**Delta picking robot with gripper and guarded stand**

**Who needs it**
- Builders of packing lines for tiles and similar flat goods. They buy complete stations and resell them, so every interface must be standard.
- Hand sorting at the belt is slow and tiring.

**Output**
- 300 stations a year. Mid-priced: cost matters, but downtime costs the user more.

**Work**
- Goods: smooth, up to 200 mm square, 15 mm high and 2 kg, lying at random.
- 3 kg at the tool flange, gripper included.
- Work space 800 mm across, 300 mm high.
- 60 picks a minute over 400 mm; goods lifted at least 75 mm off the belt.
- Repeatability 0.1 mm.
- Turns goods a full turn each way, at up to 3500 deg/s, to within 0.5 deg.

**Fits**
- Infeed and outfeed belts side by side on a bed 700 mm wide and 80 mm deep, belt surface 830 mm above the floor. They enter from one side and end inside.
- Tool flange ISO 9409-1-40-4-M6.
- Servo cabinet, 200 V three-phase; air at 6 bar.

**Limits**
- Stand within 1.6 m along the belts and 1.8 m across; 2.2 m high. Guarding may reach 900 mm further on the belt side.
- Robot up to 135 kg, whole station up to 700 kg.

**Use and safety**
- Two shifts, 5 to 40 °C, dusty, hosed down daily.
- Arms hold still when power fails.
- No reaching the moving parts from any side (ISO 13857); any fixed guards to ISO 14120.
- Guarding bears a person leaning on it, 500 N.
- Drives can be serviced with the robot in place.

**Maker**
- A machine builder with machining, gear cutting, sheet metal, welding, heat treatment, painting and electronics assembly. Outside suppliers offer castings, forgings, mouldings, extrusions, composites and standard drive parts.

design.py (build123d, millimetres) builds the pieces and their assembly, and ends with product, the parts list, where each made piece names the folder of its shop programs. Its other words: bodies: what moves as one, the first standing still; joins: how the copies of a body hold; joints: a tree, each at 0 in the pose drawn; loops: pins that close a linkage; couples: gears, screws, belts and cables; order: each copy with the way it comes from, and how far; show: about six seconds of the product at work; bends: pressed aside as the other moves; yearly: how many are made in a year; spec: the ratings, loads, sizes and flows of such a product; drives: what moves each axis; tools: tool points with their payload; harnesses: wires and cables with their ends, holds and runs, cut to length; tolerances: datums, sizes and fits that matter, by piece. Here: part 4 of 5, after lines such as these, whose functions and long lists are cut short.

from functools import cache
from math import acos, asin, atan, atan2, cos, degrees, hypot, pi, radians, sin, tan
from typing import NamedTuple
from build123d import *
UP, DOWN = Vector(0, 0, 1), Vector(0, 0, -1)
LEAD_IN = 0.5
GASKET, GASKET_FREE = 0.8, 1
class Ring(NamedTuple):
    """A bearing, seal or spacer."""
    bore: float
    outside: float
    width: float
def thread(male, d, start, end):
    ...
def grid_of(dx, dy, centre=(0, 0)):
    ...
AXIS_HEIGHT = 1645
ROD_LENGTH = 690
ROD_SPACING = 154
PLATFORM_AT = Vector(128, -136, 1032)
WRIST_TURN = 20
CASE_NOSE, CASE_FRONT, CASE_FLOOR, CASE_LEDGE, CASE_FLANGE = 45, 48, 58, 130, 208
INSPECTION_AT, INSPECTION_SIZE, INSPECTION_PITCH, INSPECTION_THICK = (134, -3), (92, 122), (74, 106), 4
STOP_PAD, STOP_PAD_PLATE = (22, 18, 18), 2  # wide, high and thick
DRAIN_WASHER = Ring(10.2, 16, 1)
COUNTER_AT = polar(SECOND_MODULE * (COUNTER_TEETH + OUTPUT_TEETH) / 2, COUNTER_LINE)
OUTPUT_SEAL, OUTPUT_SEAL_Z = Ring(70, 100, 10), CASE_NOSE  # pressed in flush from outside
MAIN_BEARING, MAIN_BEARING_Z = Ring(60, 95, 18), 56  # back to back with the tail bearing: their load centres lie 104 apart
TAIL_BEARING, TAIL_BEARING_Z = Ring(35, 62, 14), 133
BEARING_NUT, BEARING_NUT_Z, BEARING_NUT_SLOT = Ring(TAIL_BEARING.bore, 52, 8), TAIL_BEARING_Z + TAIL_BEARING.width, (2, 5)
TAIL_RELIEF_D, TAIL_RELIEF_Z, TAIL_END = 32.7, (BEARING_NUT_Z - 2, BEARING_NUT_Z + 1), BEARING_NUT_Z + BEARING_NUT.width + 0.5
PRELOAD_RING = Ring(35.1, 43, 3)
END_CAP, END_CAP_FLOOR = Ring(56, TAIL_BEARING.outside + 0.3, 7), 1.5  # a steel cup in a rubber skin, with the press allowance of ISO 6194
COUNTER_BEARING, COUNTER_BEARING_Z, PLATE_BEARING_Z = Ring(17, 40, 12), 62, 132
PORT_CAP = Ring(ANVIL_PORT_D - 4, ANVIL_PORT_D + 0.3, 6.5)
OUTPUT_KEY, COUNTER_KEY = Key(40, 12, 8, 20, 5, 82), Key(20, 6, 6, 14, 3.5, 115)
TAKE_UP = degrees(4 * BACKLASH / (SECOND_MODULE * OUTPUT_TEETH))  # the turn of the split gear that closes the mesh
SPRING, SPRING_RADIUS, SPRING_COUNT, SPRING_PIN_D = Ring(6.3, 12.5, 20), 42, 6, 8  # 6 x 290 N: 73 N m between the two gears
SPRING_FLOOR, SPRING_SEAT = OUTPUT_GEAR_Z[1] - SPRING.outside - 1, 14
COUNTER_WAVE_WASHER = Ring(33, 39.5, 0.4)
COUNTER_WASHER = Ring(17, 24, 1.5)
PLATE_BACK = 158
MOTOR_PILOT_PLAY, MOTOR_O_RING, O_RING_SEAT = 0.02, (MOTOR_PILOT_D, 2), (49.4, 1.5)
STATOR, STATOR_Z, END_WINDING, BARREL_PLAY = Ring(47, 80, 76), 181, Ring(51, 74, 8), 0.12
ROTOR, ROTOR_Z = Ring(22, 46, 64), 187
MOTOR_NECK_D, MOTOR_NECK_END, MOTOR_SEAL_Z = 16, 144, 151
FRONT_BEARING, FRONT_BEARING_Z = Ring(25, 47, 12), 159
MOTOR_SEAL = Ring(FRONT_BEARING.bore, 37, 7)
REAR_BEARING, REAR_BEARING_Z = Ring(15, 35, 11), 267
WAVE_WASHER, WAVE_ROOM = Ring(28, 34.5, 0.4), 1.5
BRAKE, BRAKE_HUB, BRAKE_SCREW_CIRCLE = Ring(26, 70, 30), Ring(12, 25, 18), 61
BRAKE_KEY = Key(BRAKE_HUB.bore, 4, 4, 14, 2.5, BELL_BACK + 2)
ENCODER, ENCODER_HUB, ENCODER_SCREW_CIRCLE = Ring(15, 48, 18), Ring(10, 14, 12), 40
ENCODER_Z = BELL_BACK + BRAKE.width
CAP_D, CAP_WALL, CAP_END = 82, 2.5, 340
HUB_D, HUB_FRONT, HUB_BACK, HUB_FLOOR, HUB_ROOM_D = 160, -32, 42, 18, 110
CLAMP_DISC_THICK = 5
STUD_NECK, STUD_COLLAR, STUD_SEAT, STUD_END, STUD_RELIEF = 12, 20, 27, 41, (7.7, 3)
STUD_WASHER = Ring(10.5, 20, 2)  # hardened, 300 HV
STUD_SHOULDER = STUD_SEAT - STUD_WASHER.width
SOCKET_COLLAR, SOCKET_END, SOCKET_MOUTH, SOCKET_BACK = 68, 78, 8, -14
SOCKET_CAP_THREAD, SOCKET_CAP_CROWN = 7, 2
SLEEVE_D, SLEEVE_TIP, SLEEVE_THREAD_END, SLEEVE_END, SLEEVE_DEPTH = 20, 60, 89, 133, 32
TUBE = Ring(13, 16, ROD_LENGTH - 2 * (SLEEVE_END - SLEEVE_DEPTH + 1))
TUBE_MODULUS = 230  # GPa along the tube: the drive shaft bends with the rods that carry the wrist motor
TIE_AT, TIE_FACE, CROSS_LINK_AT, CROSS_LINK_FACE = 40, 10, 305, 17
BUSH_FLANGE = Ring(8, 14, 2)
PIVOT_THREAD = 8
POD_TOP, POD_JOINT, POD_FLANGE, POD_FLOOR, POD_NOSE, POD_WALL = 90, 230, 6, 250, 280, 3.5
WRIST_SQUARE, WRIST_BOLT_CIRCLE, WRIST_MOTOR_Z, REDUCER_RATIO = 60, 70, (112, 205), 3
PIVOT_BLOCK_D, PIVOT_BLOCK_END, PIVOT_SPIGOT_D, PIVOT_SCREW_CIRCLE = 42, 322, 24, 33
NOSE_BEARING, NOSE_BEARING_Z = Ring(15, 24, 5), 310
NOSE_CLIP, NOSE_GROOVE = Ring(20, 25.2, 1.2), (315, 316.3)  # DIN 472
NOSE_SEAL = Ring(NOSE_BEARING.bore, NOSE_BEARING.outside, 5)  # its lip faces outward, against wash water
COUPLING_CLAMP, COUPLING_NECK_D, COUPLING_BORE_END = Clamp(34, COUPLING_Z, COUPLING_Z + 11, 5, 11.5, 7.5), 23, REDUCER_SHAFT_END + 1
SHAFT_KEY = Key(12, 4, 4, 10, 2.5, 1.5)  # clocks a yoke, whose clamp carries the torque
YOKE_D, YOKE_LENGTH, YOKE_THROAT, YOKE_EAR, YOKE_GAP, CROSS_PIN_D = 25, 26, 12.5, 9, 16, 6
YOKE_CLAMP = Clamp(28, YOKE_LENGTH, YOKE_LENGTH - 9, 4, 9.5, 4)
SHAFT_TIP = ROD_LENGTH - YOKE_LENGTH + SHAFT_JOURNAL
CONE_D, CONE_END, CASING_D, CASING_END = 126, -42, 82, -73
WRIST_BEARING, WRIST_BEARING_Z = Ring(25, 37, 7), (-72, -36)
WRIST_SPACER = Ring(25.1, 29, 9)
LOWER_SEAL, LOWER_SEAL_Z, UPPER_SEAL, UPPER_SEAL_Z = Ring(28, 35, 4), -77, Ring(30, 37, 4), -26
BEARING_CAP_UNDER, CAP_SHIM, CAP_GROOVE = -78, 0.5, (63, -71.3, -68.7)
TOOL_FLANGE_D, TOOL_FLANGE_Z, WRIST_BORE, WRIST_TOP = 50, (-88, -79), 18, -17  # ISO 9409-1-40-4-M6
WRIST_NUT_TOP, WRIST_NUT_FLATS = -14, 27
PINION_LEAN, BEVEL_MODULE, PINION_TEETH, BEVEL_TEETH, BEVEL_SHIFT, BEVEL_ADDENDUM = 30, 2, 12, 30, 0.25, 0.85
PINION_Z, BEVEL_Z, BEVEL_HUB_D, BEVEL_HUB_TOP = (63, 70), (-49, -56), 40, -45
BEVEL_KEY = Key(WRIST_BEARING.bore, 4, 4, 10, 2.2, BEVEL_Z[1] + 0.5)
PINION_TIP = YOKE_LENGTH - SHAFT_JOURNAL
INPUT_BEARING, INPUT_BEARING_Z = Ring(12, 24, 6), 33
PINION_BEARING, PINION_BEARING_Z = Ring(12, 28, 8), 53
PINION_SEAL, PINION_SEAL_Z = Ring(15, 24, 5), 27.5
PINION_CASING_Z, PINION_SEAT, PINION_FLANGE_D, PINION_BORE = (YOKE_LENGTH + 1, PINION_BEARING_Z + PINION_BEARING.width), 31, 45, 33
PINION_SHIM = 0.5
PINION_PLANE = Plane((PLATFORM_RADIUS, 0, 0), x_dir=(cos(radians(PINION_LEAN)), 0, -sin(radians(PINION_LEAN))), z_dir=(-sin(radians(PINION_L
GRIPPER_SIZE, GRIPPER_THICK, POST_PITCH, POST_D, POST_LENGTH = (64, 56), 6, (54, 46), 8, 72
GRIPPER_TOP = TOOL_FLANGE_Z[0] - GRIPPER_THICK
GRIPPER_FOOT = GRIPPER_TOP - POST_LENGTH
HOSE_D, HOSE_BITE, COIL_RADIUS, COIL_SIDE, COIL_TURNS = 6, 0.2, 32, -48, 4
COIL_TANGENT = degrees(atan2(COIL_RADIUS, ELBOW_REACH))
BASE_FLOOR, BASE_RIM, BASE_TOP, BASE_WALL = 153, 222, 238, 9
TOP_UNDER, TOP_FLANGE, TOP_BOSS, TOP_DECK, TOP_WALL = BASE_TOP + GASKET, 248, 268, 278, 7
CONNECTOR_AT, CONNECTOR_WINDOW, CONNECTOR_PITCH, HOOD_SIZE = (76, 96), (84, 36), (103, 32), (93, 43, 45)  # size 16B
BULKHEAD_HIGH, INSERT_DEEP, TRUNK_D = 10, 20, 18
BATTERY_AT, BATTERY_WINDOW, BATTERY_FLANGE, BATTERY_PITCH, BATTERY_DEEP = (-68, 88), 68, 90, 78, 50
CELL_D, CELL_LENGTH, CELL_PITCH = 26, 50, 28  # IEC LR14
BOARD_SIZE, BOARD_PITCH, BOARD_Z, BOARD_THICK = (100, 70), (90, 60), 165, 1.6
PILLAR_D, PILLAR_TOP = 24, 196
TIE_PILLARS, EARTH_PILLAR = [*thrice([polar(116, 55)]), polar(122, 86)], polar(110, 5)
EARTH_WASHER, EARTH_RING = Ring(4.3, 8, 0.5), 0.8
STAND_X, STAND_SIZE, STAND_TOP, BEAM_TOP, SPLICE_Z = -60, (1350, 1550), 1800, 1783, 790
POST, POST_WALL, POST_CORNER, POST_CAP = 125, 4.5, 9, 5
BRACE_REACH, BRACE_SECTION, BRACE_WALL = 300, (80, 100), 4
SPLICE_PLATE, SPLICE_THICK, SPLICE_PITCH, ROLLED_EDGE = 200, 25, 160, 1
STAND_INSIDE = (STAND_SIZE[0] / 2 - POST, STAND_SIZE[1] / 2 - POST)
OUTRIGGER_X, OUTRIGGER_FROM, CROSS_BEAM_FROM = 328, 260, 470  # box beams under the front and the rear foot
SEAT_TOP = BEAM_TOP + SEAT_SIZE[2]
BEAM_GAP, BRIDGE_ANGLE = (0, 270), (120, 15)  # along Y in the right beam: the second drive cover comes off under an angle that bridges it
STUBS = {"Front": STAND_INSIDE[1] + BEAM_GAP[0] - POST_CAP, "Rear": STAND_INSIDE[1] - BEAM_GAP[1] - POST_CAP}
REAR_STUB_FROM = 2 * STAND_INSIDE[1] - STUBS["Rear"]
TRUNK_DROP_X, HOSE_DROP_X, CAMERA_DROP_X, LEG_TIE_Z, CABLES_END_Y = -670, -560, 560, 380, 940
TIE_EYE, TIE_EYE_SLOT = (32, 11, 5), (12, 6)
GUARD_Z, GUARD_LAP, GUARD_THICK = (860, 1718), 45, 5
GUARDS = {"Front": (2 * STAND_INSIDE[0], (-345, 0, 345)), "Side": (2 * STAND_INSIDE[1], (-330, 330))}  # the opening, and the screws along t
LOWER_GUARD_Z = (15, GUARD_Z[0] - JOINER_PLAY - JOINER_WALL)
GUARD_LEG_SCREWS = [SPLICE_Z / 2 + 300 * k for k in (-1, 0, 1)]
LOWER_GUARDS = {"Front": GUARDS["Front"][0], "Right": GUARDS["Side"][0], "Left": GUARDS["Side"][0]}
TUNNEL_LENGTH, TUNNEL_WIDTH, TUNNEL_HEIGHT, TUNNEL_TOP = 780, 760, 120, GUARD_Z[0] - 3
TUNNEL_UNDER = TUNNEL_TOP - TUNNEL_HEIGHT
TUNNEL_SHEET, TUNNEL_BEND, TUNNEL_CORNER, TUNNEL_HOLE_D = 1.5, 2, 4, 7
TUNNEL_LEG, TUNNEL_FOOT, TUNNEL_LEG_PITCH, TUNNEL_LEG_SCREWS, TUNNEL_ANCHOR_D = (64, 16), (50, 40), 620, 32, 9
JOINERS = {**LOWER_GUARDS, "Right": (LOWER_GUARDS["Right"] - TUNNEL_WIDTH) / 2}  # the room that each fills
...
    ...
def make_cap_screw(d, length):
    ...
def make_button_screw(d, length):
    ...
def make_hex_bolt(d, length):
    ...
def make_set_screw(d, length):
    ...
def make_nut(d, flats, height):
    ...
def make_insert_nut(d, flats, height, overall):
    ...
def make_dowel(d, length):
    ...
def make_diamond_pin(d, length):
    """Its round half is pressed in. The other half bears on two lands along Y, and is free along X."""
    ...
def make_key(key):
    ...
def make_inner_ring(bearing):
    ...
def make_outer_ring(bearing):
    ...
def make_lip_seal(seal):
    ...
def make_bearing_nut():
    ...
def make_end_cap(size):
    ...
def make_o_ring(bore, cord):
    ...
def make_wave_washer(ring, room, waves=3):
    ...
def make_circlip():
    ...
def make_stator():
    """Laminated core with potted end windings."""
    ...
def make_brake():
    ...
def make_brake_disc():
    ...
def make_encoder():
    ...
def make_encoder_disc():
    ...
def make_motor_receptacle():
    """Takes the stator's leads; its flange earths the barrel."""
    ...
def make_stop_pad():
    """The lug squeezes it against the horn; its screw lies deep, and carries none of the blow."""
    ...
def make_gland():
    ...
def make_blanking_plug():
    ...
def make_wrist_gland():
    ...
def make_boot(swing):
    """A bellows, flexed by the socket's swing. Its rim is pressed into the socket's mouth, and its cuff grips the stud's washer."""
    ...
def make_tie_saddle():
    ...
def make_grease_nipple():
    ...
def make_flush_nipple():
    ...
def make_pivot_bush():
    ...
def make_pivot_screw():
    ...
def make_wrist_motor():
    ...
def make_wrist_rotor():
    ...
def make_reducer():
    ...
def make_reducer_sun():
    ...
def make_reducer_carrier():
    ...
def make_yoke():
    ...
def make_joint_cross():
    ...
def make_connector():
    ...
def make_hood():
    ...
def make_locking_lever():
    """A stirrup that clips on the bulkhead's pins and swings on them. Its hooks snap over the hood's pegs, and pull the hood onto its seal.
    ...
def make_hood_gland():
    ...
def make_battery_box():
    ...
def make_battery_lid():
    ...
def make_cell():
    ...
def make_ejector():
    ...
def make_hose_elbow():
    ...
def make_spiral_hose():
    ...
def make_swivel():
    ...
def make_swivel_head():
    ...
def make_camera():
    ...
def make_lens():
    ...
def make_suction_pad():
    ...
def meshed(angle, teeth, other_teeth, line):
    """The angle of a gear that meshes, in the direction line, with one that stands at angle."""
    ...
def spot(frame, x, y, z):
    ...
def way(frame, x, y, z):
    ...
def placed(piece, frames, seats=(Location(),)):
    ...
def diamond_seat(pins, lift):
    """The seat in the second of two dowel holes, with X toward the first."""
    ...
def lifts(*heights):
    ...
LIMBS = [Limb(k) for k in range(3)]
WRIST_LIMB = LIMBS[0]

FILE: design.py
DRIVES, ARMS, COUNTERS, MOTORS, ROTORS = ([getattr(limb, frame) for limb in LIMBS] for frame in ("drive", "arm", "counter", "motor", "rotor"))
RODS, SOCKETS, STUDS = ([place for limb in LIMBS for place in getattr(limb, frames)] for frames in ("rods", "sockets", "studs"))
LINKS = [seat for limb in LIMBS for seat in limb.links(TIE_AT, TIE_FACE)] + WRIST_LIMB.links(CROSS_LINK_AT, CROSS_LINK_FACE)
PIVOTS = [link * Pos(0, side * ROD_SPACING / 2) for link in LINKS for side in (1, -1)] + LINKS[-2:] + LINKS[:2]
COLLARS = [rod * Rot(0, 0, turn) for rod, turn in zip(WRIST_LIMB.rods, (0, 180))]
SPLIT_GEARS = [arm * Rot(0, 0, TAKE_UP) for arm in ARMS]
SPRING_BEDS = [Rot(0, 0, 360 * k / SPRING_COUNT) * Pos(SPRING_RADIUS, -SPRING_SEAT, SPRING_FLOOR + SPRING.outside / 2) * Rot(-90, 0, 0) for k in range(SPRING_COUNT)]
STOP_SEATS = [Plane(holes.points[0], x_dir=UP, z_dir=holes.out).location for holes in CASE_STOP_TAPS]
BASE = Pos(0, 0, AXIS_HEIGHT) * Rot(0, 0, 180)
FEET = [BASE * Rot(0, 0, 120 * k) for k in range(3)]
CONNECTOR, BATTERY = BASE * Pos(*CONNECTOR_AT, TOP_DECK), BASE * Pos(*BATTERY_AT, TOP_DECK)
HOOD_GLAND = CONNECTOR * Pos(62, 0, BULKHEAD_HIGH + HOOD_SIZE[2] / 2) * Rot(0, 90, 0)
POD = WRIST_LIMB.pair
PLATFORM = Pos(PLATFORM_AT) * Rot(0, 0, 180)
FLANGE = PLATFORM * Rot(0, 0, WRIST_TURN)
PINION_CASING = PLATFORM * PINION_PLANE.location
PINION = PINION_CASING * Rot(0, 0, meshed(-WRIST_TURN, BEVEL_TEETH, PINION_TEETH, 0))
PINION_AXIS, LOWER_PIN = way(PINION, 0, 0, 1), way(PINION, 0, 1, 0)
UPPER_PIN = WRIST_LIMB.along.cross(LOWER_PIN).normalized()
CROSS = Plane(WRIST_LIMB.foot, x_dir=LOWER_PIN, z_dir=LOWER_PIN.cross(UPPER_PIN)).location
SHAFT = Plane(WRIST_LIMB.elbow, x_dir=UPPER_PIN.cross(WRIST_LIMB.along), z_dir=WRIST_LIMB.along).location
SHAFT_END = SHAFT * Pos(0, 0, SHAFT_TIP) * Rot(180, 0, 0)
YOKES = [SHAFT * Pos(0, 0, ROD_LENGTH) * Rot(180, 0, 0), PINION]
SQUEEZE = (GASKET - GASKET_FREE) / 2
CORNERS = [Pos(x, y) for x, y in grid_of(STAND_SIZE[0] - POST, STAND_SIZE[1] - POST, (STAND_X, 0))]
SIDES = [corner * Rot(0, 0, 90 * k) for k, corner in enumerate(CORNERS)]  # each looks along X to the next post
BEAM_SEAT = Pos(POST / 2, 0, BEAM_TOP - POST / 2) * Rot(0, 90, 0)
BRACE_SEATS = [Rot(0, 0, turn) * Pos(POST / 2, 0, BEAM_TOP - POST - BRACE_REACH) * Rot(0, 45, 0) * Rot(0, 0, 180) * Pos(BRACE_SECTION[0] / 2, 0) for turn in (0, 90)]
SPLICES = [corner * Pos(0, 0, SPLICE_Z) for corner in CORNERS]
POSTS = [side * Pos(0, 0, SPLICE_Z + SPLICE_THICK) for side in SIDES]
GUARD_SIDES = 2 * list(GUARDS)
PANELS = [side * Pos((POST + GUARDS[name][0]) / 2, -POST / 2) * Rot(90, 0, 0) for side, name in zip(SIDES, GUARD_SIDES)]
GUARD_SCREWS = [panel * seat for panel, name in zip(PANELS, GUARD_SIDES) for seat in guard_holes(name).seats()]
LOWER_SIDES, LOWER_SCREW_COUNT = ("Front", "Right", "Front", "Left"), 2 * len(GUARD_LEG_SCREWS)
LOWER_SCREWS = [panel * seat for panel, name in zip(PANELS, LOWER_SIDES) for seat in lower_guard_holes(name).seats()[:LOWER_SCREW_COUNT]]
JOINER_SEATS = [panel * Pos(0, LOWER_GUARD_Z[1], GUARD_THICK / 2) * Rot(0, 90, 0) for panel in PANELS]
TUNNEL = Pos(STAND_X + (STAND_SIZE[0] + TUNNEL_LENGTH) / 2, 0, TUNNEL_UNDER)  # its inner flanges lie behind the two right guards
TUNNEL_LEGS = [TUNNEL * Rot(0, 0, turn) * Pos(TUNNEL_LENGTH / 2 + TUNNEL_SHEET, side * TUNNEL_LEG_PITCH / 2) for turn in (180, 0) for side in (-1, 1)]
TUNNEL_SCREWS = [TUNNEL * seat for seat in TUNNEL_RIM_HOLES[0].seats(GUARD_THICK)]
SHEET_SCREWS = [TUNNEL * seat for seat in TUNNEL_RIM_HOLES[1].seats() + TUNNEL_SEAM_HOLES.seats(TUNNEL_SHEET)]
TUNNEL_NUTS = [screw * Pos(0, 0, -grip - 2 * TUNNEL_SHEET) * Rot(180, 0, 0) for screws, grip in ((TUNNEL_SCREWS, GUARD_THICK), (SHEET_SCREWS, 0)) for screw in screws]
LEFT_INSIDE, BEAM_MIDDLE, CROSS_BEAM_Y, REAR_BEAM_Y = STAND_X - STAND_INSIDE[0], BEAM_TOP - POST / 2, CROSS_BEAM_FROM + POST / 2, STAND_INSIDE[1] + POST / 2
RIGHT_BEAM = SIDES[1] * BEAM_SEAT
POST_CAPS = [*[corner * Pos(0, 0, STAND_TOP - POST_CAP) for corner in CORNERS], *[RIGHT_BEAM * seat for seat in lifts(STUBS["Front"], REAR_STUB_FROM - POST_CAP)],
             Pos(-OUTRIGGER_X, -OUTRIGGER_FROM, BEAM_MIDDLE) * Rot(90, 0, 0)]
WASHER_M6, WASHER_M16 = Ring(6.4, 12, 1.6), Ring(17, 30, 3)
CAMERA = Plane(CAMERA_AT, x_dir=X_OUT, z_dir=-Y_OUT).location
SWIVEL = FLANGE * GRIPPER_AIR_TAP.seats()[0]
HOSE_ELBOWS = [FLANGE * Pos(0, 0, GRIPPER_TOP) * Rot(0, 0, COIL_SIDE - COIL_TANGENT) * Rot(180, 0, 0), FLANGE * Pos(EJECTOR_PORTS[0].points[0]) * Rot(0, 0, COIL_SIDE + COIL_TANGENT)]
SADDLES = [BASE * Pos(x, y, PILLAR_TOP) * Rot(0, 0, turn) for (x, y), turn in zip(TIE_PILLARS, (55, 175, 295, 68))]
EARTH_SCREW = BASE * Pos(*EARTH_PILLAR, PILLAR_TOP)
# What each tie eye is welded to, where, the way the cable runs and the way the eye stands
TIE_EYES = [("Cross beam-1", (-420, CROSS_BEAM_Y, BEAM_TOP), Y_OUT, UP), ("Front beam-2", (-470, REAR_BEAM_Y, BEAM_TOP), Y_OUT, UP),
            ("Leg-4", (TRUNK_DROP_X, STAND_SIZE[1] / 2, LEG_TIE_Z), DOWN, Y_OUT),
            ("Front beam-2", (HOSE_DROP_X, REAR_BEAM_Y, BEAM_TOP), -Y_OUT, UP), ("Cross beam-1", (HOSE_DROP_X, CROSS_BEAM_Y, BEAM_TOP - POST), -Y_OUT, DOWN),
            ("Camera hanger-1", spot(CAMERA, 0, 165, -HANGER_THICK), UP, Y_OUT), ("Seat-2", (592, -100, SEAT_TOP), Y_OUT, UP), ("Rear stub-1", (585, 320, BEAM_TOP), Y_OUT, UP),
            ("Front beam-2", (460, REAR_BEAM_Y, BEAM_TOP), Y_OUT, UP), ("Leg-3", (CAMERA_DROP_X, STAND_SIZE[1] / 2, LEG_TIE_Z), DOWN, Y_OUT)]
EYES = [Plane(point, x_dir=along, z_dir=out).location for _, point, along, out in TIE_EYES]

if __name__ == "__main__":
    assembly = Compound(children=[
        BASE * make_base(),  # Base-1
        BASE * make_top_cover(),  # Top cover-1
        BASE * Pos(0, 0, BASE_TOP + SQUEEZE) * make_top_gasket(),  # Top gasket-1
        *placed(make_hex_bolt(8, 40), [BASE], TOP_HOLES.seats()),  # Top bolt
        BASE * Pos(0, 0, BOARD_Z) * make_junction_board(),  # Junction board-1
        *placed(make_cap_screw(4, 10), [BASE], BASE_BOARD_TAPS.seats(BOARD_THICK)),  # Board screw
        *placed(make_tie_saddle(), SADDLES),  # Tie saddle
        *placed(make_cap_screw(4, 10), SADDLES, lifts(3)),  # Saddle screw
        EARTH_SCREW * Pos(0, 0, EARTH_RING) * make_ring(EARTH_WASHER, 0),  # Earth washer-1
        EARTH_SCREW * Pos(0, 0, EARTH_RING + EARTH_WASHER.width) * make_cap_screw(4, 10),  # Earth screw-1
        CONNECTOR * make_connector(),  # Base connector-1
        *placed(make_cap_screw(4, 10), [BASE], TOP_CONNECTOR_TAPS.seats(4)),  # Connector screw
        CONNECTOR * Pos(0, 0, BULKHEAD_HIGH) * make_hood(),  # Connector hood-1
        HOOD_GLAND * make_hood_gland(),  # Hood gland-1

        *placed(make_locking_lever(), [CONNECTOR], [Rot(0, 0, turn) for turn in (0, 180)]),  # Locking lever
        BATTERY * make_battery_box(),  # Battery box-1
        *placed(make_cell(), [BATTERY], [Pos(x, y, 6 - CELL_LENGTH) for x, y in grid_of(CELL_PITCH, CELL_PITCH)]),  # Cell
        BATTERY * make_battery_lid(),  # Battery lid-1
        *placed(make_cap_screw(5, 16), [BASE], TOP_BATTERY_TAPS.seats(10)),  # Battery screw
        *placed(make_cap_screw(12, 35), [BASE], BASE_CASE_HOLES.seats()),  # Case screw
        *placed(make_dowel(8, 20), DRIVES, CASE_TOP_PINS.seats(-10)[:1]),  # Case dowel

        *placed(make_gear_case(), DRIVES),  # Gear case
        *placed(make_bearing_plate(), DRIVES),  # Bearing plate
        *placed(make_cap_screw(8, 35), DRIVES, PLATE_HOLES.seats()),  # Plate screw
        *placed(make_dowel(8, 20), DRIVES, CASE_PLATE_PINS.seats(-10)[:1]),  # Plate dowel
        *placed(make_diamond_pin(8, 20), DRIVES, [diamond_seat(pins, -10) for pins in (CASE_PLATE_PINS, CASE_TOP_PINS)]),  # Diamond pin
        *placed(make_drive_cover(), DRIVES),  # Drive cover
        *placed(make_cover_gasket(), DRIVES, lifts(CASE_FLANGE + SQUEEZE)),  # Cover gasket
        *placed(make_hex_bolt(8, 25), DRIVES, COVER_HOLES.seats()),  # Cover bolt
        *placed(make_inspection_cover(), DRIVES, [INSPECTION_PLANE.offset(GASKET).location]),  # Inspection cover
        *placed(make_inspection_gasket(), DRIVES, [INSPECTION_PLANE.offset(SQUEEZE).location]),  # Inspection gasket
        *placed(make_hex_bolt(5, 12), DRIVES, CASE_SIDE_TAPS.seats(GASKET + INSPECTION_THICK)),  # Inspection bolt
        *placed(make_hex_bolt(10, 12), DRIVES, CASE_DRAIN_TAP.seats(DRAIN_WASHER.width)),  # Drain plug
        *placed(make_ring(DRAIN_WASHER, 0), DRIVES, CASE_DRAIN_TAP.seats()),  # Drain washer
        DRIVES[0] * CASE_GLAND_TAP.seats()[0] * make_gland(),  # Cable gland-1
        *placed(make_blanking_plug(), DRIVES[1:], CASE_GLAND_TAP.seats()),  # Blanking plug
        *placed(make_stop_pad(), DRIVES, STOP_SEATS),  # Stop pad
        *placed(make_cap_screw(5, 12), DRIVES, [seat * Pos(0, 0, STOP_PAD_PLATE) for seat in STOP_SEATS]),  # Stop screw
        *placed(make_lip_seal(OUTPUT_SEAL), DRIVES, lifts(OUTPUT_SEAL_Z)),  # Output seal
        *placed(make_outer_ring(MAIN_BEARING), DRIVES, lifts(MAIN_BEARING_Z)),  # Main bearing outer
        *placed(make_inner_ring(MAIN_BEARING), DRIVES, lifts(MAIN_BEARING_Z)),  # Main bearing inner
        *placed(make_outer_ring(TAIL_BEARING), DRIVES, lifts(TAIL_BEARING_Z)),  # Tail bearing outer
        *placed(make_inner_ring(TAIL_BEARING), DRIVES, lifts(TAIL_BEARING_Z)),  # Tail bearing inner
        *placed(make_output_shaft(), ARMS),  # Output shaft
        *placed(make_key(OUTPUT_KEY), ARMS),  # Output key
        *placed(make_output_gear(), ARMS),  # Output gear
        *placed(make_split_gear(), SPLIT_GEARS),  # Split gear
        *placed(make_dowel(SPRING_PIN_D, 20), SPLIT_GEARS, SPRING_PINS.seats(-21)),  # Gear pin
        *placed(make_ring(SPRING, 0), ARMS, SPRING_BEDS),  # Gear spring
        *placed(make_output_spacer(), ARMS),  # Output spacer
        *placed(make_preload_ring(), ARMS, lifts(TAIL_BEARING_Z - PRELOAD_RING.width)),  # Preload ring
        *placed(make_bearing_nut(), ARMS, lifts(BEARING_NUT_Z)),  # Bearing nut
        *placed(make_end_cap(END_CAP), DRIVES, lifts(PLATE_BACK)),  # End cap
        *placed(make_end_cap(PORT_CAP), DRIVES, [Pos(*COUNTER_AT, CASE_FRONT) * Rot(180, 0, 0)]),  # Port cap
        *placed(make_countershaft(), COUNTERS),  # Countershaft
        *placed(make_key(COUNTER_KEY), COUNTERS),  # Counter key
        *placed(make_first_gear(), COUNTERS),  # First gear
        *placed(make_ring(COUNTER_WASHER._replace(bore=17.1)), COUNTERS, lifts(PLATE_BEARING_Z - COUNTER_WASHER.width)),  # Counter washer
        *placed(make_outer_ring(COUNTER_BEARING), COUNTERS, lifts(COUNTER_BEARING_Z, PLATE_BEARING_Z)),  # Counter bearing outer
        *placed(make_inner_ring(COUNTER_BEARING), COUNTERS, lifts(COUNTER_BEARING_Z, PLATE_BEARING_Z)),  # Counter bearing inner
        *placed(make_wave_washer(COUNTER_WAVE_WASHER, WAVE_ROOM), COUNTERS, lifts(PLATE_BEARING_Z + COUNTER_BEARING.width + WAVE_ROOM / 2)),  # Counter wave washer

        *placed(make_motor_flange(), MOTORS),  # Motor flange
        *placed(make_o_ring(*MOTOR_O_RING), MOTORS, lifts(PLATE_BACK - O_RING_SEAT[1] / 2)),  # Motor O-ring
        *placed(make_cap_screw(8, 25), MOTORS, FLANGE_HOLES.seats()),  # Motor screw
        *placed(make_motor_barrel(), MOTORS),  # Motor barrel
        *placed(make_cap_screw(4, 14), MOTORS, FLANGE_SCREW_HOLES.seats()),  # Barrel screw
        *placed(make_end_bell(), MOTORS),  # End bell
        *placed(make_cap_screw(4, 20), MOTORS, BELL_HOLES.seats()),  # Bell screw
        *placed(make_stator(), MOTORS, lifts(STATOR_Z)),  # Stator
        *placed(make_ring(ROTOR, LEAD_IN), ROTORS, lifts(ROTOR_Z)),  # Rotor
        *placed(make_motor_shaft(), ROTORS),  # Motor shaft
        *placed(make_lip_seal(MOTOR_SEAL), MOTORS, [Pos(0, 0, MOTOR_SEAL_Z + MOTOR_SEAL.width) * Rot(180, 0, 0)]),  # Motor seal
        *placed(make_outer_ring(FRONT_BEARING), MOTORS, lifts(FRONT_BEARING_Z)),  # Front bearing outer
        *placed(make_inner_ring(FRONT_BEARING), MOTORS, lifts(FRONT_BEARING_Z)),  # Front bearing inner
        *placed(make_outer_ring(REAR_BEARING), MOTORS, lifts(REAR_BEARING_Z)),  # Rear bearing outer
        *placed(make_inner_ring(REAR_BEARING), MOTORS, lifts(REAR_BEARING_Z)),  # Rear bearing inner
        *placed(make_wave_washer(WAVE_WASHER, WAVE_ROOM), MOTORS, lifts(REAR_BEARING_Z + REAR_BEARING.width + WAVE_ROOM / 2)),  # Wave washer
        *placed(make_brake(), MOTORS),  # Brake
        *placed(make_brake_disc(), ROTORS),  # Brake disc
        *placed(make_key(BRAKE_KEY), ROTORS),  # Brake key
        *placed(make_cap_screw(4, 40), MOTORS, BELL_BRAKE_TAPS.seats(BRAKE.width)),  # Brake screw
        *placed(make_encoder(), MOTORS),  # Encoder
        *placed(make_encoder_disc(), ROTORS),  # Encoder disc
        *placed(make_cap_screw(4, 10), ROTORS, lifts(ENCODER_Z + ENCODER_HUB.width)),  # Centre screw
        *placed(make_cap_screw(3, 25), MOTORS, BRAKE_TAPS.seats(ENCODER.width)),  # Encoder screw
        *placed(make_encoder_cap(), MOTORS),  # Encoder cap
        *placed(make_cap_screw(4, 10), MOTORS, BELL_CAP_TAPS.seats(CAP_WALL)),  # Encoder cap screw
        *placed(make_motor_receptacle(), MOTORS),  # Motor receptacle
        *placed(make_cap_screw(3, 8), MOTORS, BARREL_SIDE_TAPS.seats(4)),  # Receptacle screw

        *placed(make_upper_arm(), ARMS),  # Upper arm
        *placed(make_clamp_disc(), ARMS, lifts(HUB_FLOOR - CLAMP_DISC_THICK)),  # Clamp disc
        *placed(make_cap_screw(8, 30), ARMS, ARM_HOLES.seats(CLAMP_DISC_THICK)),  # Arm screw
        *placed(make_dowel(6, 20), ARMS, OUTPUT_PIN.seats(-10)),  # Arm dowel
        *placed(make_blanking_plug(), ARMS, ARM_VENT.seats()),  # Core plug
        *placed(make_hub_cap(), ARMS),  # Hub cap
        *placed(make_hex_bolt(6, 16), ARMS, HUB_CAP_HOLES.seats()),  # Hub cap bolt
        *placed(make_ball_stud(), STUDS),  # Ball stud
        *placed(make_ring(STUD_WASHER, 0), STUDS, lifts(STUD_SHOULDER)),  # Stud washer
        *placed(make_boot(LIMBS[0].swing), LIMBS[0].boots),  # Left boot
        *placed(make_boot(LIMBS[1].swing), LIMBS[1].boots),  # Front boot
        *placed(make_boot(LIMBS[2].swing), LIMBS[2].boots),  # Rear boot
        *placed(make_socket(), SOCKETS),  # Socket
        *placed(make_liner(), SOCKETS, [Rot(-90, 0, 0), Rot(90, 0, 0)]),  # Liner
        *placed(make_socket_cap(), SOCKETS, [Rot(-90, 0, 0)]),  # Socket cap
        *placed(make_rod_sleeve(), SOCKETS),  # Rod sleeve
        *placed(make_nut(12, 18, 6), SOCKETS, lifts(SOCKET_END)),  # Lock nut
        *placed(make_grease_nipple(), SOCKETS[1::2], SOCKET_PIVOT_TAPS[1].seats()),  # Grease nipple
        *placed(make_set_screw(6, 6), SOCKETS[1::2], SOCKET_PIVOT_TAPS[0].seats() + SOCKET_GREASE_TAP.seats()),  # Grease plug
        *placed(make_flush_nipple(), SOCKETS[::2], SOCKET_GREASE_TAP.seats()),  # Elbow nipple
        *placed(make_ring(TUBE, 0), RODS, lifts((ROD_LENGTH - TUBE.width) / 2)),  # Rod tube
        *placed(make_link_plate(), LINKS, lifts(BUSH_FLANGE.width)),  # Link plate
        *placed(make_pivot_bush(), PIVOTS),  # Pivot bush
        *placed(make_pivot_screw(), PIVOTS),  # Pivot screw
        *placed(make_rod_collar(), COLLARS),  # Rod collar
        *placed(make_button_screw(4, 4), COLLARS, COLLAR_GLUE_TAP.seats()),  # Collar screw

        POD * make_wrist_motor_housing(),  # Wrist motor housing-1
        POD * make_wrist_motor_cover(),  # Wrist motor cover-1
        POD * Pos(0, 0, POD_JOINT - GASKET + SQUEEZE) * make_wrist_gasket(),  # Wrist gasket-1
        *placed(make_cap_screw(4, 12), [POD], POD_COVER_HOLES.seats()),  # Wrist cover screw
        POD * POD_GLAND_TAP.seats()[0] * make_wrist_gland(),  # Wrist gland-1
        POD * make_pivot_block(),  # Pivot block-1
        *placed(make_cap_screw(4, 16), [POD], POD_NOSE_HOLES.seats()),  # Block screw
        POD * make_wrist_motor(),  # Wrist motor-1
        POD * make_wrist_rotor(),  # Wrist rotor-1
        POD * make_reducer(),  # Reducer-1
        POD * make_reducer_sun(),  # Reducer sun-1
        SHAFT * make_reducer_carrier(),  # Reducer carrier-1
        *placed(make_cap_screw(4, 60), [POD], POD_MOTOR_TAPS.seats(POD_FLOOR - WRIST_MOTOR_Z[1] + 8)),  # Wrist motor screw
        SHAFT * make_sliding_sleeve(),  # Sliding sleeve-1
        SHAFT * COUPLING_CLAMP.hole.seats()[0] * make_cap_screw(5, 16),  # Sleeve screw-1
        POD * Pos(0, 0, NOSE_BEARING_Z) * make_outer_ring(NOSE_BEARING),  # Nose bearing outer-1
        POD * Pos(0, 0, NOSE_BEARING_Z) * make_inner_ring(NOSE_BEARING),  # Nose bearing inner-1
        POD * Pos(0, 0, NOSE_GROOVE[0]) * make_circlip(),  # Nose circlip-1
        POD * Pos(0, 0, PIVOT_BLOCK_END - NOSE_SEAL.width) * make_lip_seal(NOSE_SEAL),  # Nose seal-1
        SHAFT * make_shaft_tube(),  # Shaft tube-1
        SHAFT * make_spline_end(),  # Spline end-1
        SHAFT_END * make_shaft_end(),  # Shaft end-1
        *placed(make_key(SHAFT_KEY), [SHAFT_END, PINION * Pos(0, 0, PINION_TIP)]),  # Shaft key
        *placed(make_yoke(), YOKES),  # Yoke
        *placed(make_cap_screw(4, 12), YOKES, YOKE_CLAMP.hole.seats()),  # Yoke screw
        CROSS * make_joint_cross(),  # Joint cross-1

        PLATFORM * make_platform(),  # Platform-1
        PINION * make_bevel_pinion(),  # Bevel pinion-1
        PINION_CASING * make_pinion_casing(),  # Pinion casing-1
        PINION_CASING * Pos(0, 0, PINION_SEAT - PINION_SHIM) * make_pinion_shim(),  # Pinion shim-1
        *placed(make_cap_screw(3, 10), [PINION_CASING], PINION_CASING_HOLES.seats()),  # Casing screw
        PINION * Pos(0, 0, INPUT_BEARING_Z) * make_outer_ring(INPUT_BEARING),  # Input bearing outer-1
        PINION * Pos(0, 0, INPUT_BEARING_Z) * make_inner_ring(INPUT_BEARING),  # Input bearing inner-1
        PINION * Pos(0, 0, PINION_BEARING_Z) * make_outer_ring(PINION_BEARING),  # Pinion bearing outer-1
        PINION * Pos(0, 0, PINION_BEARING_Z) * make_inner_ring(PINION_BEARING),  # Pinion bearing inner-1
        PINION * Pos(0, 0, YOKE_LENGTH) * make_seal_sleeve(),  # Seal sleeve-1
        PINION * Pos(0, 0, PINION_SEAL_Z) * make_lip_seal(PINION_SEAL),  # Pinion seal-1
        FLANGE * make_wrist_shaft(),  # Wrist shaft-1
        FLANGE * make_bevel_gear(),  # Bevel gear-1
        FLANGE * make_key(BEVEL_KEY),  # Bevel key-1
        *placed(make_wrist_spacer(), [FLANGE], lifts(BEVEL_Z[1] - WRIST_SPACER.width, BEVEL_HUB_TOP)),  # Wrist spacer
        FLANGE * make_wrist_nut(),  # Wrist nut-1
        *placed(make_outer_ring(WRIST_BEARING), [PLATFORM], lifts(*WRIST_BEARING_Z)),  # Wrist bearing outer
        *placed(make_inner_ring(WRIST_BEARING), [PLATFORM], lifts(*WRIST_BEARING_Z)),  # Wrist bearing inner
        PLATFORM * make_bearing_cap(),  # Bearing cap-1
        PLATFORM * Pos(0, 0, CASING_END - CAP_SHIM) * make_cap_shim(),  # Cap shim-1
        PLATFORM * Pos(0, 0, sum(CAP_GROOVE[1:]) / 2) * make_o_ring(62.5, 2),  # Cap O-ring-1
        *placed(make_cap_screw(3, 12), [PLATFORM], BEARING_CAP_HOLES.seats()),  # Bearing cap screw
        PLATFORM * Pos(0, 0, LOWER_SEAL_Z) * make_lip_seal(LOWER_SEAL),  # Lower seal-1
        PLATFORM * Pos(0, 0, UPPER_SEAL_Z + UPPER_SEAL.width) * Rot(180, 0, 0) * make_lip_seal(UPPER_SEAL),  # Upper seal-1

        FLANGE * make_gripper_plate(),  # Gripper plate-1
        *placed(make_cap_screw(6, 14), [FLANGE], GRIPPER_TOOL_HOLES.seats()),  # Tool screw
        FLANGE * GRIPPER_PIN.seats(-GRIPPER_THICK)[0] * make_dowel(6, 12),  # Tool dowel-1
        *placed(make_gripper_post(), [FLANGE], [Pos(*p) for p in grid_of(*POST_PITCH)]),  # Gripper post
        FLANGE * make_pad_plate(),  # Pad plate-1
        *placed(make_cap_screw(4, 16), [FLANGE], GRIPPER_FOOT_HOLES.seats() + GRIPPER_POST_HOLES.seats()),  # Post screw
        FLANGE * make_ejector(),  # Ejector-1
        FLANGE * make_suction_pad(),  # Suction pad-1
        SWIVEL * make_swivel(),  # Swivel-1
        SWIVEL * make_swivel_head(),  # Swivel head-1
        *placed(make_hose_elbow(), HOSE_ELBOWS),  # Hose elbow
        FLANGE * make_spiral_hose(),  # Spiral hose-1

        *placed(make_post(), POSTS),  # Post
        *placed(make_post_cap(), POST_CAPS),  # Post cap
        *placed(make_leg(), SIDES, lifts(SPLICE_THICK)),  # Leg
        *placed(make_splice_plate(), CORNERS, lifts(0, SPLICE_Z - SPLICE_THICK, SPLICE_Z)),  # Splice plate
        *placed(make_beam("Front"), SIDES[::2], [BEAM_SEAT]),  # Front beam
        RIGHT_BEAM * make_stub("Front"),  # Front stub-1

        RIGHT_BEAM * Pos(-BRIDGE_ANGLE[0] / 2, -BRIDGE_ANGLE[0] / 2, STUBS["Front"] + POST_CAP) * make_bridge(),  # Bridge-1
        RIGHT_BEAM * Pos(0, 0, REAR_STUB_FROM) * make_stub("Rear"),  # Rear stub-1
        SIDES[3] * BEAM_SEAT * make_beam("Side"),  # Side beam-1
        *placed(make_brace(), SIDES, BRACE_SEATS),  # Brace
        *placed(make_cap_screw(16, 70), SPLICES, SPLICE_HOLES.seats(WASHER_M16.width)),  # Splice bolt
        *placed(make_ring(WASHER_M16, 0), SPLICES, SPLICE_HOLES.seats()),  # Splice washer
        *placed(make_nut(16, 24, 14.8), SPLICES, [seat * Rot(180, 0, 0) for seat in SPLICE_HOLES.seats(-2 * SPLICE_THICK)]),  # Splice nut
        Pos(-OUTRIGGER_X, -STAND_INSIDE[1], BEAM_MIDDLE) * Rot(-90, 0, 0) * make_outrigger(),  # Outrigger-1
        Pos(LEFT_INSIDE, -OUTRIGGER_FROM - POST_CAP - POST / 2, BEAM_MIDDLE) * Rot(0, 90, 0) * make_strut(),  # Strut-1
        Pos(LEFT_INSIDE, CROSS_BEAM_Y, BEAM_MIDDLE) * Rot(0, 90, 0) * make_cross_beam(),  # Cross beam-1
        *placed(make_seat(), FEET),  # Seat
        *placed(make_mounting_plate(), FEET),  # Mounting plate
        *placed(make_cap_screw(16, 65), FEET, MOUNT_HOLES.seats()),  # Mounting bolt
        *placed(make_dowel(10, 24), FEET[:2], MOUNT_PIN.seats(-12)),  # Foot dowel
        *placed(make_cap_screw(16, 65), [BASE], BASE_FOOT_HOLES.seats(WASHER_M16.width)),  # Foot bolt
        *placed(make_ring(WASHER_M16, 0), [BASE], BASE_FOOT_HOLES.seats()),  # Foot washer
        *placed(make_tie_eye(), EYES, [Pos(0, TIE_EYE[2] / 2) * Rot(90, 0, 0)]),  # Tie eye
        *placed(make_guard("Front"), PANELS[::2]),  # Front guard
        *placed(make_guard("Side"), PANELS[1::2]),  # Side guard
        *placed(make_lower_guard("Front"), PANELS[::2]),  # Front lower guard
        PANELS[1] * make_lower_guard("Right"),  # Right lower guard-1
        PANELS[3] * make_lower_guard("Left"),  # Left lower guard-1
        *placed(make_joiner("Front"), JOINER_SEATS[::2]),  # Front joiner
        *placed(make_joiner("Right"), [JOINER_SEATS[1]], [Pos(0, 0, side * (TUNNEL_WIDTH + JOINERS["Right"]) / 2) for side in (-1, 1)]),  # Right joiner
        JOINER_SEATS[3] * make_joiner("Left"),  # Left joiner-1
        *placed(make_ring(WASHER_M6, 0), GUARD_SCREWS + LOWER_SCREWS + TUNNEL_SCREWS),  # Guard washer
        *placed(make_button_screw(6, 12), GUARD_SCREWS + LOWER_SCREWS, lifts(WASHER_M6.width)),  # Guard screw
        *placed(make_tunnel_half(), [TUNNEL, TUNNEL * Pos(0, 0, TUNNEL_HEIGHT) * Rot(180, 0, 0)]),  # Tunnel half
        *placed(make_tunnel_leg(), TUNNEL_LEGS),  # Tunnel leg
        *placed(make_button_screw(6, 20), TUNNEL_SCREWS, lifts(WASHER_M6.width)),  # Tunnel screw
        *placed(make_button_screw(6, 12), SHEET_SCREWS),  # Sheet screw
        *placed(make_insert_nut(6, 10, 5.2, 7), TUNNEL_NUTS),  # Tunnel nut
        CAMERA * make_camera_hanger(),  # Camera hanger-1
        CAMERA * make_camera_plate(),  # Camera plate-1
        *placed(make_cap_screw(4, 12), [CAMERA], HANGER_TAPS.seats(CAMERA_PLATE_THICK)),  # Hanger screw
        CAMERA * make_camera(),  # Camera-1
        CAMERA * Pos(0, 0, -CAMERA_SIZE[0] / 2) * Rot(90, 0, 0) * make_lens(),  # Lens-1
        *placed(make_cap_screw(3, 8), [CAMERA], CAMERA_TAPS.seats(CAMERA_PLATE_THICK)),  # Camera screw
    ])


# Parts list. The castings are A356-T6, solution treated and aged before they are machined; the list names only the alloy
ALUMINIUM, CAST, GEAR_STEEL, STAINLESS, STEEL, NBR = "aluminium 6061-T6", "aluminium A356", "case-hardening steel 16MnCr5", "stainless steel 303", "mild steel S235", "rubber NBR"
YELLOW, WHITE, BLACK = "#f0cf1e paint", "#d9d9d4 paint", "black paint"
ARM_MOTOR = "frameless servo motor 200 V 1 kW 6 A, 3.2 N m, 9.5 N m peak, 3000 rpm"
WRIST_MOTOR = "servo motor 200 V 400 W 2.5 A, 1.27 N m, 3.8 N m peak, 6000 rpm, with absolute encoder"
ARM_BRAKE = "spring-applied brake 24 V 12 W, 5 N m"
ARM_ENCODER = "absolute encoder 5 V, 20 bit, battery-backed multi-turn"
REDUCER = "planetary reducer 60 mm, 3:1, plain 14 mm shaft"
UNIVERSAL_JOINT = "needle-bearing universal joint 25 x 52, clamping hubs, bores 12 with keyway"
HEAVY_DUTY = "heavy-duty connector size 16B, modular insert, 400 V 16 A, with two locking levers, side-entry hood and gland"
BATTERY_BOX = "sealed panel battery holder 4 x LR14, 6 V"
ROTARY_FITTING = "ball-bearing rotary push-in fitting M5 for 6 mm hose"
BOOTS = ("Left boot", "Front boot", "Rear boot")


def tapped(*groups):
    return [t for holes in groups for t in holes.threads()]


def male(d, start, end):
    return [thread(True, d, (0, 0, start), (0, 0, end))]


def made(name, material, finish, threads=()):
    return {name: {"folder": name.lower().replace(" ", "_"), "material": material, "finish": finish, **({"threads": threads} if threads else {})}}


def bought(name, what, **more):
    return {name: {"bought": what, **more}}


def bearing(name, what, **more):
    return bought(f"{name} outer", what, **more) | bought(f"{name} inner", what, **more)


def lip_seal(name, seal):
    return bought(name, "shaft seal FKM {} x {} x {}".format(*seal), material="rubber FKM", finish="black rubber")


def parallel_key(name, key):
    return bought(name, f"parallel key DIN 6885 A {key.width} x {key.height} x {key.length}", material="steel C45", finish="steel")


PIECES = [
    made("Base", CAST, YELLOW, tapped(BASE_TOP_TAPS, BASE_EYE_TAPS, BASE_BOARD_TAPS, BASE_PILLAR_TAPS)),
    made("Top cover", CAST, YELLOW, tapped(TOP_CONNECTOR_TAPS, TOP_BATTERY_TAPS)),
    made("Junction board", "FR4", "green plastic"),
    made("Gear case", CAST, YELLOW, tapped(CASE_COVER_TAPS, CASE_PLATE_TAPS, CASE_TOP_TAPS, CASE_SIDE_TAPS, *CASE_STOP_TAPS, CASE_GLAND_TAP, CASE_DRAIN_TAP)),
    made("Bearing plate", ALUMINIUM, "aluminium", tapped(PLATE_MOTOR_TAPS, PLATE_JACK_TAPS)),
    made("Drive cover", CAST, YELLOW),
    made("Inspection cover", "aluminium 5052-H32", YELLOW),
    *[made(f"{name} gasket", NBR, "black rubber") for name in ("Top", "Cover", "Inspection", "Wrist")],
    made("Output shaft", "alloy steel 42CrMo4", "steel", tapped(OUTPUT_TAPS) + male(BEARING_NUT.bore, TAIL_END, TAIL_RELIEF_Z[1])),
    made("Output gear", GEAR_STEEL, "steel", tapped(SETTING_TAP)),
    *[made(name, GEAR_STEEL, "steel") for name in ("Split gear", "Countershaft", "First gear", "Bevel gear", "Bevel pinion")],
    made("Motor shaft", GEAR_STEEL, "steel", tapped(MOTOR_SHAFT_TAP)),
    *[made(name, "steel C45", "steel") for name in ("Output spacer", "Preload ring")],
    made("Motor flange", ALUMINIUM, "aluminium"),
    made("Motor barrel", ALUMINIUM, BLACK, tapped(BARREL_FRONT_TAPS, BARREL_REAR_TAPS, BARREL_SIDE_TAPS)),
    made("End bell", ALUMINIUM, "aluminium", tapped(BELL_BRAKE_TAPS, BELL_CAP_TAPS)),
    made("Encoder cap", "PA6-GF30", "#c0281e plastic"),
    made("Upper arm", CAST, YELLOW, tapped(ARM_CAP_TAPS, *ARM_STUD_TAPS, ARM_VENT)),
    made("Hub cap", ALUMINIUM, YELLOW),
    made("Clamp disc", "steel C45", "zinc steel"),
    made("Ball stud", "stainless steel 420", "stainless steel", male(10, STUD_END, STUD_SHOULDER + STUD_RELIEF[1])),
    made("Socket", ALUMINIUM, BLACK, tapped(SOCKET_ROD_TAP, SOCKET_CAP_TAP, SOCKET_GREASE_TAP, *SOCKET_PIVOT_TAPS)),
    made("Liner", "acetal (POM)", "white plastic"),
    made("Socket cap", ALUMINIUM, BLACK, male(25, SOCKET_BACK + SOCKET_CAP_THREAD, SOCKET_BACK)),
    made("Rod sleeve", "aluminium 7075-T6", "aluminium", male(12, SLEEVE_TIP, SLEEVE_THREAD_END - 3)),
    made("Link plate", ALUMINIUM, "aluminium"),
    made("Rod collar", ALUMINIUM, "aluminium", tapped(*CROSS_LINK_TAPS, COLLAR_GLUE_TAP)),
    made("Wrist motor housing", CAST, YELLOW, tapped(POD_COVER_TAPS, POD_MOTOR_TAPS)),
    made("Wrist motor cover", CAST, YELLOW, tapped(POD_GLAND_TAP, *STAY_TAPS)),
    made("Pivot block", ALUMINIUM, "aluminium", tapped(PIVOT_BLOCK_TAPS, *CROSS_LINK_TAPS)),
    made("Sliding sleeve", "alloy steel 42CrMo4", "steel", tapped(COUPLING_CLAMP.tap)),
    made("Spline end", GEAR_STEEL, "steel"),
    *[made(name, "stainless steel 304", "stainless steel") for name in ("Shaft tube", "Shaft end", "Pinion shim", "Cap shim")],
    made("Platform", CAST, YELLOW, tapped(*PLATFORM_STUD_TAPS, PLATFORM_CAP_TAPS, PLATFORM_PINION_TAPS)),
    made("Pinion casing", ALUMINIUM, "aluminium"),
    *[made(name, STAINLESS, "stainless steel") for name in ("Seal sleeve", "Wrist spacer")],
    made("Wrist shaft", STAINLESS, "stainless steel", tapped(TOOL_TAPS) + male(24, WRIST_TOP, WRIST_BEARING_Z[1] + WRIST_BEARING.width)),
    made("Wrist nut", STAINLESS, "stainless steel", [thread(False, 24, (0, 0, WRIST_BEARING_Z[1] + WRIST_BEARING.width), (0, 0, WRIST_NUT_TOP))]),
    made("Bearing cap", ALUMINIUM, YELLOW),
    made("Gripper plate", ALUMINIUM, "aluminium", tapped(GRIPPER_AIR_TAP)),
    made("Gripper post", ALUMINIUM, "aluminium", tapped(*POST_TAPS)),
    made("Pad plate", ALUMINIUM, "aluminium"),
    made("Post", STEEL, WHITE, tapped(*POST_GUARD_TAPS)),
    *[made(f"{side} beam", STEEL, WHITE, tapped(taps)) for side, taps in BEAM_GUARD_TAPS.items()],
    *[made(f"{name} stub", STEEL, WHITE, tapped(taps)) for name, taps in STUB_GUARD_TAPS.items()],
    *[made(name, STEEL, WHITE) for name in ("Post cap", "Leg", "Splice plate", "Brace", "Bridge", "Cross beam", "Outrigger", "Strut", "Tie eye")],
    made("Seat", STEEL, WHITE, tapped(SEAT_TAPS)),
    *[made(f"{side} guard", "PC", "clear") for side in GUARDS],
    made("Mounting plate", STEEL, WHITE, tapped(MOUNT_TAPS)),
    made("Camera hanger", STEEL, WHITE, tapped(HANGER_TAPS)),
    made("Camera plate", "aluminium 5052-H32", YELLOW),
    *[made(f"{side} lower guard", "PC", "clear") for side in LOWER_GUARDS],
    *[made(f"Tunnel {name}", "aluminium 5052-H32", BLACK) for name in ("half", "leg")],
    *[made(f"{side} joiner", "PC", "clear") for side in JOINERS],

    *[bought(name, f"ISO4762 {size}", finish="blackened steel") for size, names in {
        "M3x8": ["Receptacle screw"], "M3x10": ["Casing screw"], "M3x12": ["Bearing cap screw"], "M3x25": ["Encoder screw"],
        "M4x10": ["Board screw", "Saddle screw", "Earth screw", "Encoder cap screw", "Centre screw", "Connector screw"],
        "M4x12": ["Wrist cover screw", "Yoke screw"], "M4x14": ["Barrel screw"], "M4x16": ["Post screw", "Block screw"], "M4x20": ["Bell screw"], "M4x40": ["Brake screw"],
        "M4x60": ["Wrist motor screw"], "M6x14": ["Tool screw"], "M5x12": ["Stop screw"], "M5x16": ["Sleeve screw"], "M8x25": ["Motor screw"], "M8x30": ["Arm screw"], "M8x35": ["Plate screw"],
        "M12x35": ["Case screw"], "M16x65": ["Mounting bolt", "Foot bolt"], "M16x70": ["Splice bolt"]}.items() for name in names],
    bought("Battery screw", "ISO4762 M5x16", finish="stainless steel"),
    bought("Camera screw", "ISO4762 M3x8", finish="stainless steel"),
    bought("Hanger screw", "ISO4762 M4x12", finish=YELLOW),
    *[bought(name, f"ISO4017 {size}", finish=YELLOW) for name, size in
      {"Top bolt": "M8x40", "Cover bolt": "M8x25", "Inspection bolt": "M5x12", "Hub cap bolt": "M6x16", "Drain plug": "M10x12"}.items()],
    *[bought(name, f"ISO2338 {size}") for name, size in {"Case dowel": "8x20", "Plate dowel": "8x20", "Gear pin": "8x20", "Arm dowel": "6x20", "Tool dowel": "6x12", "Foot dowel": "10x24"}.items()],
    bought("Grease plug", "ISO4026 M6x6"),
    bought("Collar screw", "ISO7380 M4x4", finish="stainless steel"),
    bought("Lock nut", "ISO4035 M12", finish="stainless steel"),
    bought("Splice nut", "ISO4032 M16"),
    bought("Splice washer", "ISO7089 M16"),
    bought("Foot washer", "ISO7089 M16"),
    bought("Stud washer", "ISO7089 M10"),
    bought("Guard washer", "ISO7089 M6", finish="stainless steel"),
    bought("Guard screw", "ISO7380 M6x12", finish="stainless steel"),
    bought("Sheet screw", "ISO7380 M6x12", finish="stainless steel"),
    bought("Tunnel screw", "ISO7380 M6x20", finish="stainless steel"),
    bought("Tunnel nut", "ISO7040 M6"),
    bought("Cap O-ring", "ORING 62.5x2"),
    bought("Motor O-ring", "ORING {}x{}".format(*MOTOR_O_RING)),
    bought("Drain washer", "sealing washer DIN 7603 A 10 x 16 x 1", material="aluminium", finish="aluminium"),
    bought("Earth washer", "toothed lock washer DIN 6797 A 4.3", material="spring steel", finish="zinc steel"),
    bought("Wave washer", "bearing preload wave washer 28 x 34.5 x 0.4, 3 high free, 70 N at 1.5", material="spring steel", finish="steel", flexible=True),
    bought("Counter wave washer", "bearing preload wave washer 33 x 39.5 x 0.4, 3.5 high free, 70 N at 1.5", material="spring steel", finish="steel", flexible=True),
    bought("Bearing nut", "self-locking bearing nut M35 x 1.5, size KM7", material="steel C45", finish="steel", threads=[thread(False, BEARING_NUT.bore, (0, 0, 0), (0, 0, BEARING_NUT.width))]),
    bought("End cap", "gearbox bore sealing cap NBR 62 x 7", material=NBR, finish="black rubber"),
    bought("Port cap", "gearbox bore sealing cap NBR 26 x 6.5", material=NBR, finish=YELLOW),
    bought("Diamond pin", "diamond locating pin 8 x 20, hardened, shank p6, head e7", material="steel", finish="steel"),
    bought("Gear spring", "die spring ISO 10243 extra heavy 12.5 x 25 free, 58 N/mm, fitted at 20", material="spring steel", finish="steel", grams=10),
    bought("Nose circlip", "circlip DIN 472 24 x 1.2", material="spring steel", finish="blackened steel", flexible=True),
    bearing("Main bearing", "angular contact ball bearing 7012 AC, 25 degrees, 60 x 95 x 18", material="bearing steel 100Cr6", finish="steel"),
    bearing("Tail bearing", "angular contact ball bearing 7007 AC, 25 degrees, 35 x 62 x 14", material="bearing steel 100Cr6", finish="steel"),
    *[bearing(f"{name} bearing", f"BEARING {size}") for name, size in {"Counter": 6203, "Front": 6005, "Rear": 6202, "Nose": 6802, "Input": 6901, "Pinion": 6001, "Wrist": 6805}.items()],
    *[lip_seal(f"{name} seal", seal) for name, seal in {"Output": OUTPUT_SEAL, "Motor": MOTOR_SEAL, "Nose": NOSE_SEAL, "Pinion": PINION_SEAL, "Lower": LOWER_SEAL, "Upper": UPPER_SEAL}.items()],
    *[parallel_key(f"{name} key", key) for name, key in {"Output": OUTPUT_KEY, "Counter": COUNTER_KEY, "Brake": BRAKE_KEY, "Shaft": SHAFT_KEY, "Bevel": BEVEL_KEY}.items()],
    bought("Counter washer", "support washer DIN 988 17 x 24 x 1.5", material="spring steel", finish="steel"),
    bought("Stator", ARM_MOTOR, material="steel", finish="copper", grams=1400),
    bought("Rotor", ARM_MOTOR, material="steel", finish="steel", grams=600),
    bought("Brake", ARM_BRAKE, material="steel", finish="blackened steel", grams=520, threads=tapped(BRAKE_TAPS)),
    bought("Brake disc", ARM_BRAKE, material="steel", finish="steel", grams=70),
    bought("Encoder", ARM_ENCODER, finish="black plastic", grams=50),
    bought("Encoder disc", ARM_ENCODER, material="aluminium", finish="aluminium", grams=7),
    bought("Motor receptacle", "motor power receptacle, Mega-Fit 4 pins, 600 V 20 A, earth pin bonded to its metal flange", finish="black plastic", grams=20),
    bought("Wrist motor", WRIST_MOTOR, material="aluminium", finish="black paint", grams=830),
    bought("Wrist rotor", WRIST_MOTOR, material="steel", finish="steel", grams=270),
    bought("Reducer", REDUCER, material="aluminium", finish="aluminium", grams=300),
    bought("Reducer sun", REDUCER, material="steel", finish="steel", grams=40),
    bought("Reducer carrier", REDUCER, material="steel", finish="steel", grams=150),
    bought("Yoke", UNIVERSAL_JOINT, material="steel", finish="steel", threads=tapped(YOKE_CLAMP.tap)),
    bought("Joint cross", UNIVERSAL_JOINT, material="steel", finish="steel"),
    bought("Rod tube", f"roll-wrapped high-modulus carbon fibre tube 16 x 13, {TUBE.width} long, {TUBE_MODULUS} GPa lengthwise", material="carbon fibre", finish="black plastic", grams=52),
    *[bought(name, "bellows boot for a 20 mm ball joint, rim 35, cuff 20", material="rubber CR", finish="black rubber") for name in BOOTS],
    bought("Grease nipple", "grease nipple DIN 71412 A M6", material="steel", finish="zinc steel", threads=male(6, 0, -5)),
    bought("Elbow nipple", "flush grease nipple DIN 3405 A M6", material="steel", finish="blackened steel", threads=male(6, 0, -5)),
    bought("Pivot bush", "flanged polymer plain bearing 8 x 10 x 10", material="acetal (POM)", finish="grey plastic"),
    bought("Pivot screw", "hexagon shoulder screw 8 x 10, M6", material="stainless steel 304", finish="stainless steel", threads=male(6, 0, -PIVOT_THREAD)),
    bought("Stop pad", "polyurethane block buffer 22 x 18 x 18, 95 Shore A, on a steel plate", material="TPU", finish="#f0cf1e plastic"),
    bought("Cable gland", "conduit gland M20 x 1.5 with cable clamp insert, IP69K", material="brass", finish="stainless steel", threads=male(20, 0, -9)),
    *[bought(name, "sealed screw plug M20 x 1.5", material="aluminium", finish=YELLOW, threads=male(20, 0, -8)) for name in ("Blanking plug", "Core plug")],
    bought("Wrist gland", "low conduit gland M20 x 1.5 with cable clamp insert, IP68", material="PA6", finish="#f0cf1e plastic", threads=male(20, 0, -7)),
    bought("Base connector", HEAVY_DUTY, material="aluminium", finish="dark grey paint", grams=220),
    bought("Connector hood", HEAVY_DUTY, material="aluminium", finish="dark grey paint", grams=280),
    bought("Hood gland", HEAVY_DUTY, material="brass", finish="stainless steel", grams=70),
    bought("Locking lever", HEAVY_DUTY, material="stainless steel 304", finish="stainless steel"),
    bought("Battery box", BATTERY_BOX, finish="black plastic", grams=110),
    bought("Battery lid", BATTERY_BOX, finish="#f0cf1e plastic", grams=40),
    bought("Cell", "alkaline cell LR14 1.5 V", material="steel", finish="steel", grams=68),
    bought("Ejector", "vacuum ejector with silencer, 6 bar, nozzle 1.0", finish="black plastic", grams=60, threads=tapped(*EJECTOR_PORTS)),
    bought("Suction pad", "bellows suction pad 54 on an M10 holder", material="aluminium", finish="black rubber", grams=40, threads=male(10, GRIPPER_FOOT + 8, GRIPPER_FOOT - 2)),
    bought("Swivel", ROTARY_FITTING, material="brass", finish="stainless steel", threads=male(5, 0, -4)),
    bought("Swivel head", ROTARY_FITTING, material="brass", finish="stainless steel"),
    bought("Hose elbow", "push-in elbow M5 for 6 mm hose", material="brass", finish="black plastic", threads=male(5, 0, -4)),
    bought("Spiral hose", "heat-set spiral hose PU 6 x 4, coil 70 across", material="TPU", finish="black plastic", flexible=True),
    bought("Tie saddle", "screw-on cable tie saddle M4", material="PA6", finish="white plastic"),
    bought("Camera", "machine-vision camera 29 x 29, 12 V 3 W", material="aluminium", finish="black paint", grams=90, threads=tapped(CAMERA_TAPS, LENS_TAP)),
    bought("Lens", "C-mount lens 12 mm", material="aluminium", finish="black paint", grams=60, threads=male(LENS_TAP.d, 0, 0.6 - LENS_TAP.depth)),
]


# Bodies, joints, joins and order, unit by unit
def batch(name, unit, count):
    """The copies of a piece that belong to one of several like units."""
    return [f"{name}-{(unit - 1) * count + k}" for k in range(1, count + 1)]


def rings(name, number):
    return [f"{name} outer-{number}", f"{name} inner-{number}"]


def put(copies, source=None, travel=60):
    step = {"put": [copies] if isinstance(copies, str) else copies}
    return step if source is None else {**step, "from": source, "travel": travel}


def group(name, *steps):
    return {"group": name, "steps": list(steps)}

def joint(name, kind, on, moves, point, axis, **more):
    return {"name": name, "type": kind, "on": on, "moves": moves, "at": point, "axis": axis, **more}


def pressed(host, *copies):
    return [[copy, host, "press"] for copy in copies]


bodies = {"stand": ["Base-1"]}
joints, loops, couples, drives, joins, bends, order = [], [], [], [], [], [], []

# Studs, pivot screws, the wrist nut and all screws in moving bodies get thread locker;
# bearing plates, the tops of the gear cases, hub caps, the pivot block and the pinion casing sit on liquid gasket. Neither is listed as a join

# The stand: four legs and the upper frame are MAG welded, painted and bolted together. Floor anchors belong to the site.
BEAMS = [("Front beam-1",) * 2, ("Front stub-1", "Rear stub-1"), ("Front beam-2",) * 2, ("Side beam-1",) * 2]  # each side's first and last end
order.append(group("right beam", put("Front stub-1"), *[put(copy, Y_OUT) for copy in ("Post cap-5", "Bridge-1", "Post cap-6", "Rear stub-1")]))
frame_steps = [put("Post-1")]
for n, side in enumerate(SIDES, 1):
    floor, lower, upper = batch("Splice plate", n, 3)
    post, (brace_out, brace_back), beam_out, beam_back = f"Post-{n}", batch("Brace", n, 2), BEAMS[n - 1][0], BEAMS[n - 2][1]
    joins += [[a, b, "weld"] for a, b in ((floor, f"Leg-{n}"), (lower, f"Leg-{n}"), (upper, post), (f"Post cap-{n}", post), (beam_out, post), (beam_back, post),
                                          (brace_out, post), (brace_back, post), (brace_out, beam_out), (brace_back, beam_back))]
    frame_steps += [put("@right beam" if n == 2 else beam_out, UP, 160)] + [put(f"Post-{n + 1}", way(side, 1, 0, 0)) for _ in range(n < 4)]
for n, side in enumerate(SIDES, 1):
    frame_steps += [put(f"Brace-{2 * n - 1}", way(side, 1, 0, -1)), put(f"Brace-{2 * n}", way(side, 0, 1, -1)), put(f"Splice plate-{3 * n}", DOWN), put(f"Post cap-{n}", UP)]
joins += [[a, b, "weld"] for a, b in (("Post cap-5", "Front stub-1"), ("Post cap-5", "Bridge-1"), ("Post cap-6", "Bridge-1"), ("Post cap-6", "Rear stub-1"), ("Camera hanger-1", "Front stub-1"),
                                      ("Outrigger-1", "Front beam-1"), ("Post cap-7", "Outrigger-1"), ("Strut-1", "Outrigger-1"), ("Strut-1", "Side beam-1"),
                                      ("Cross beam-1", "Side beam-1"), ("Cross beam-1", "Rear stub-1"), ("Seat-1", "Outrigger-1"), ("Seat-2", "Front stub-1"), ("Seat-3", "Cross beam-1"))]
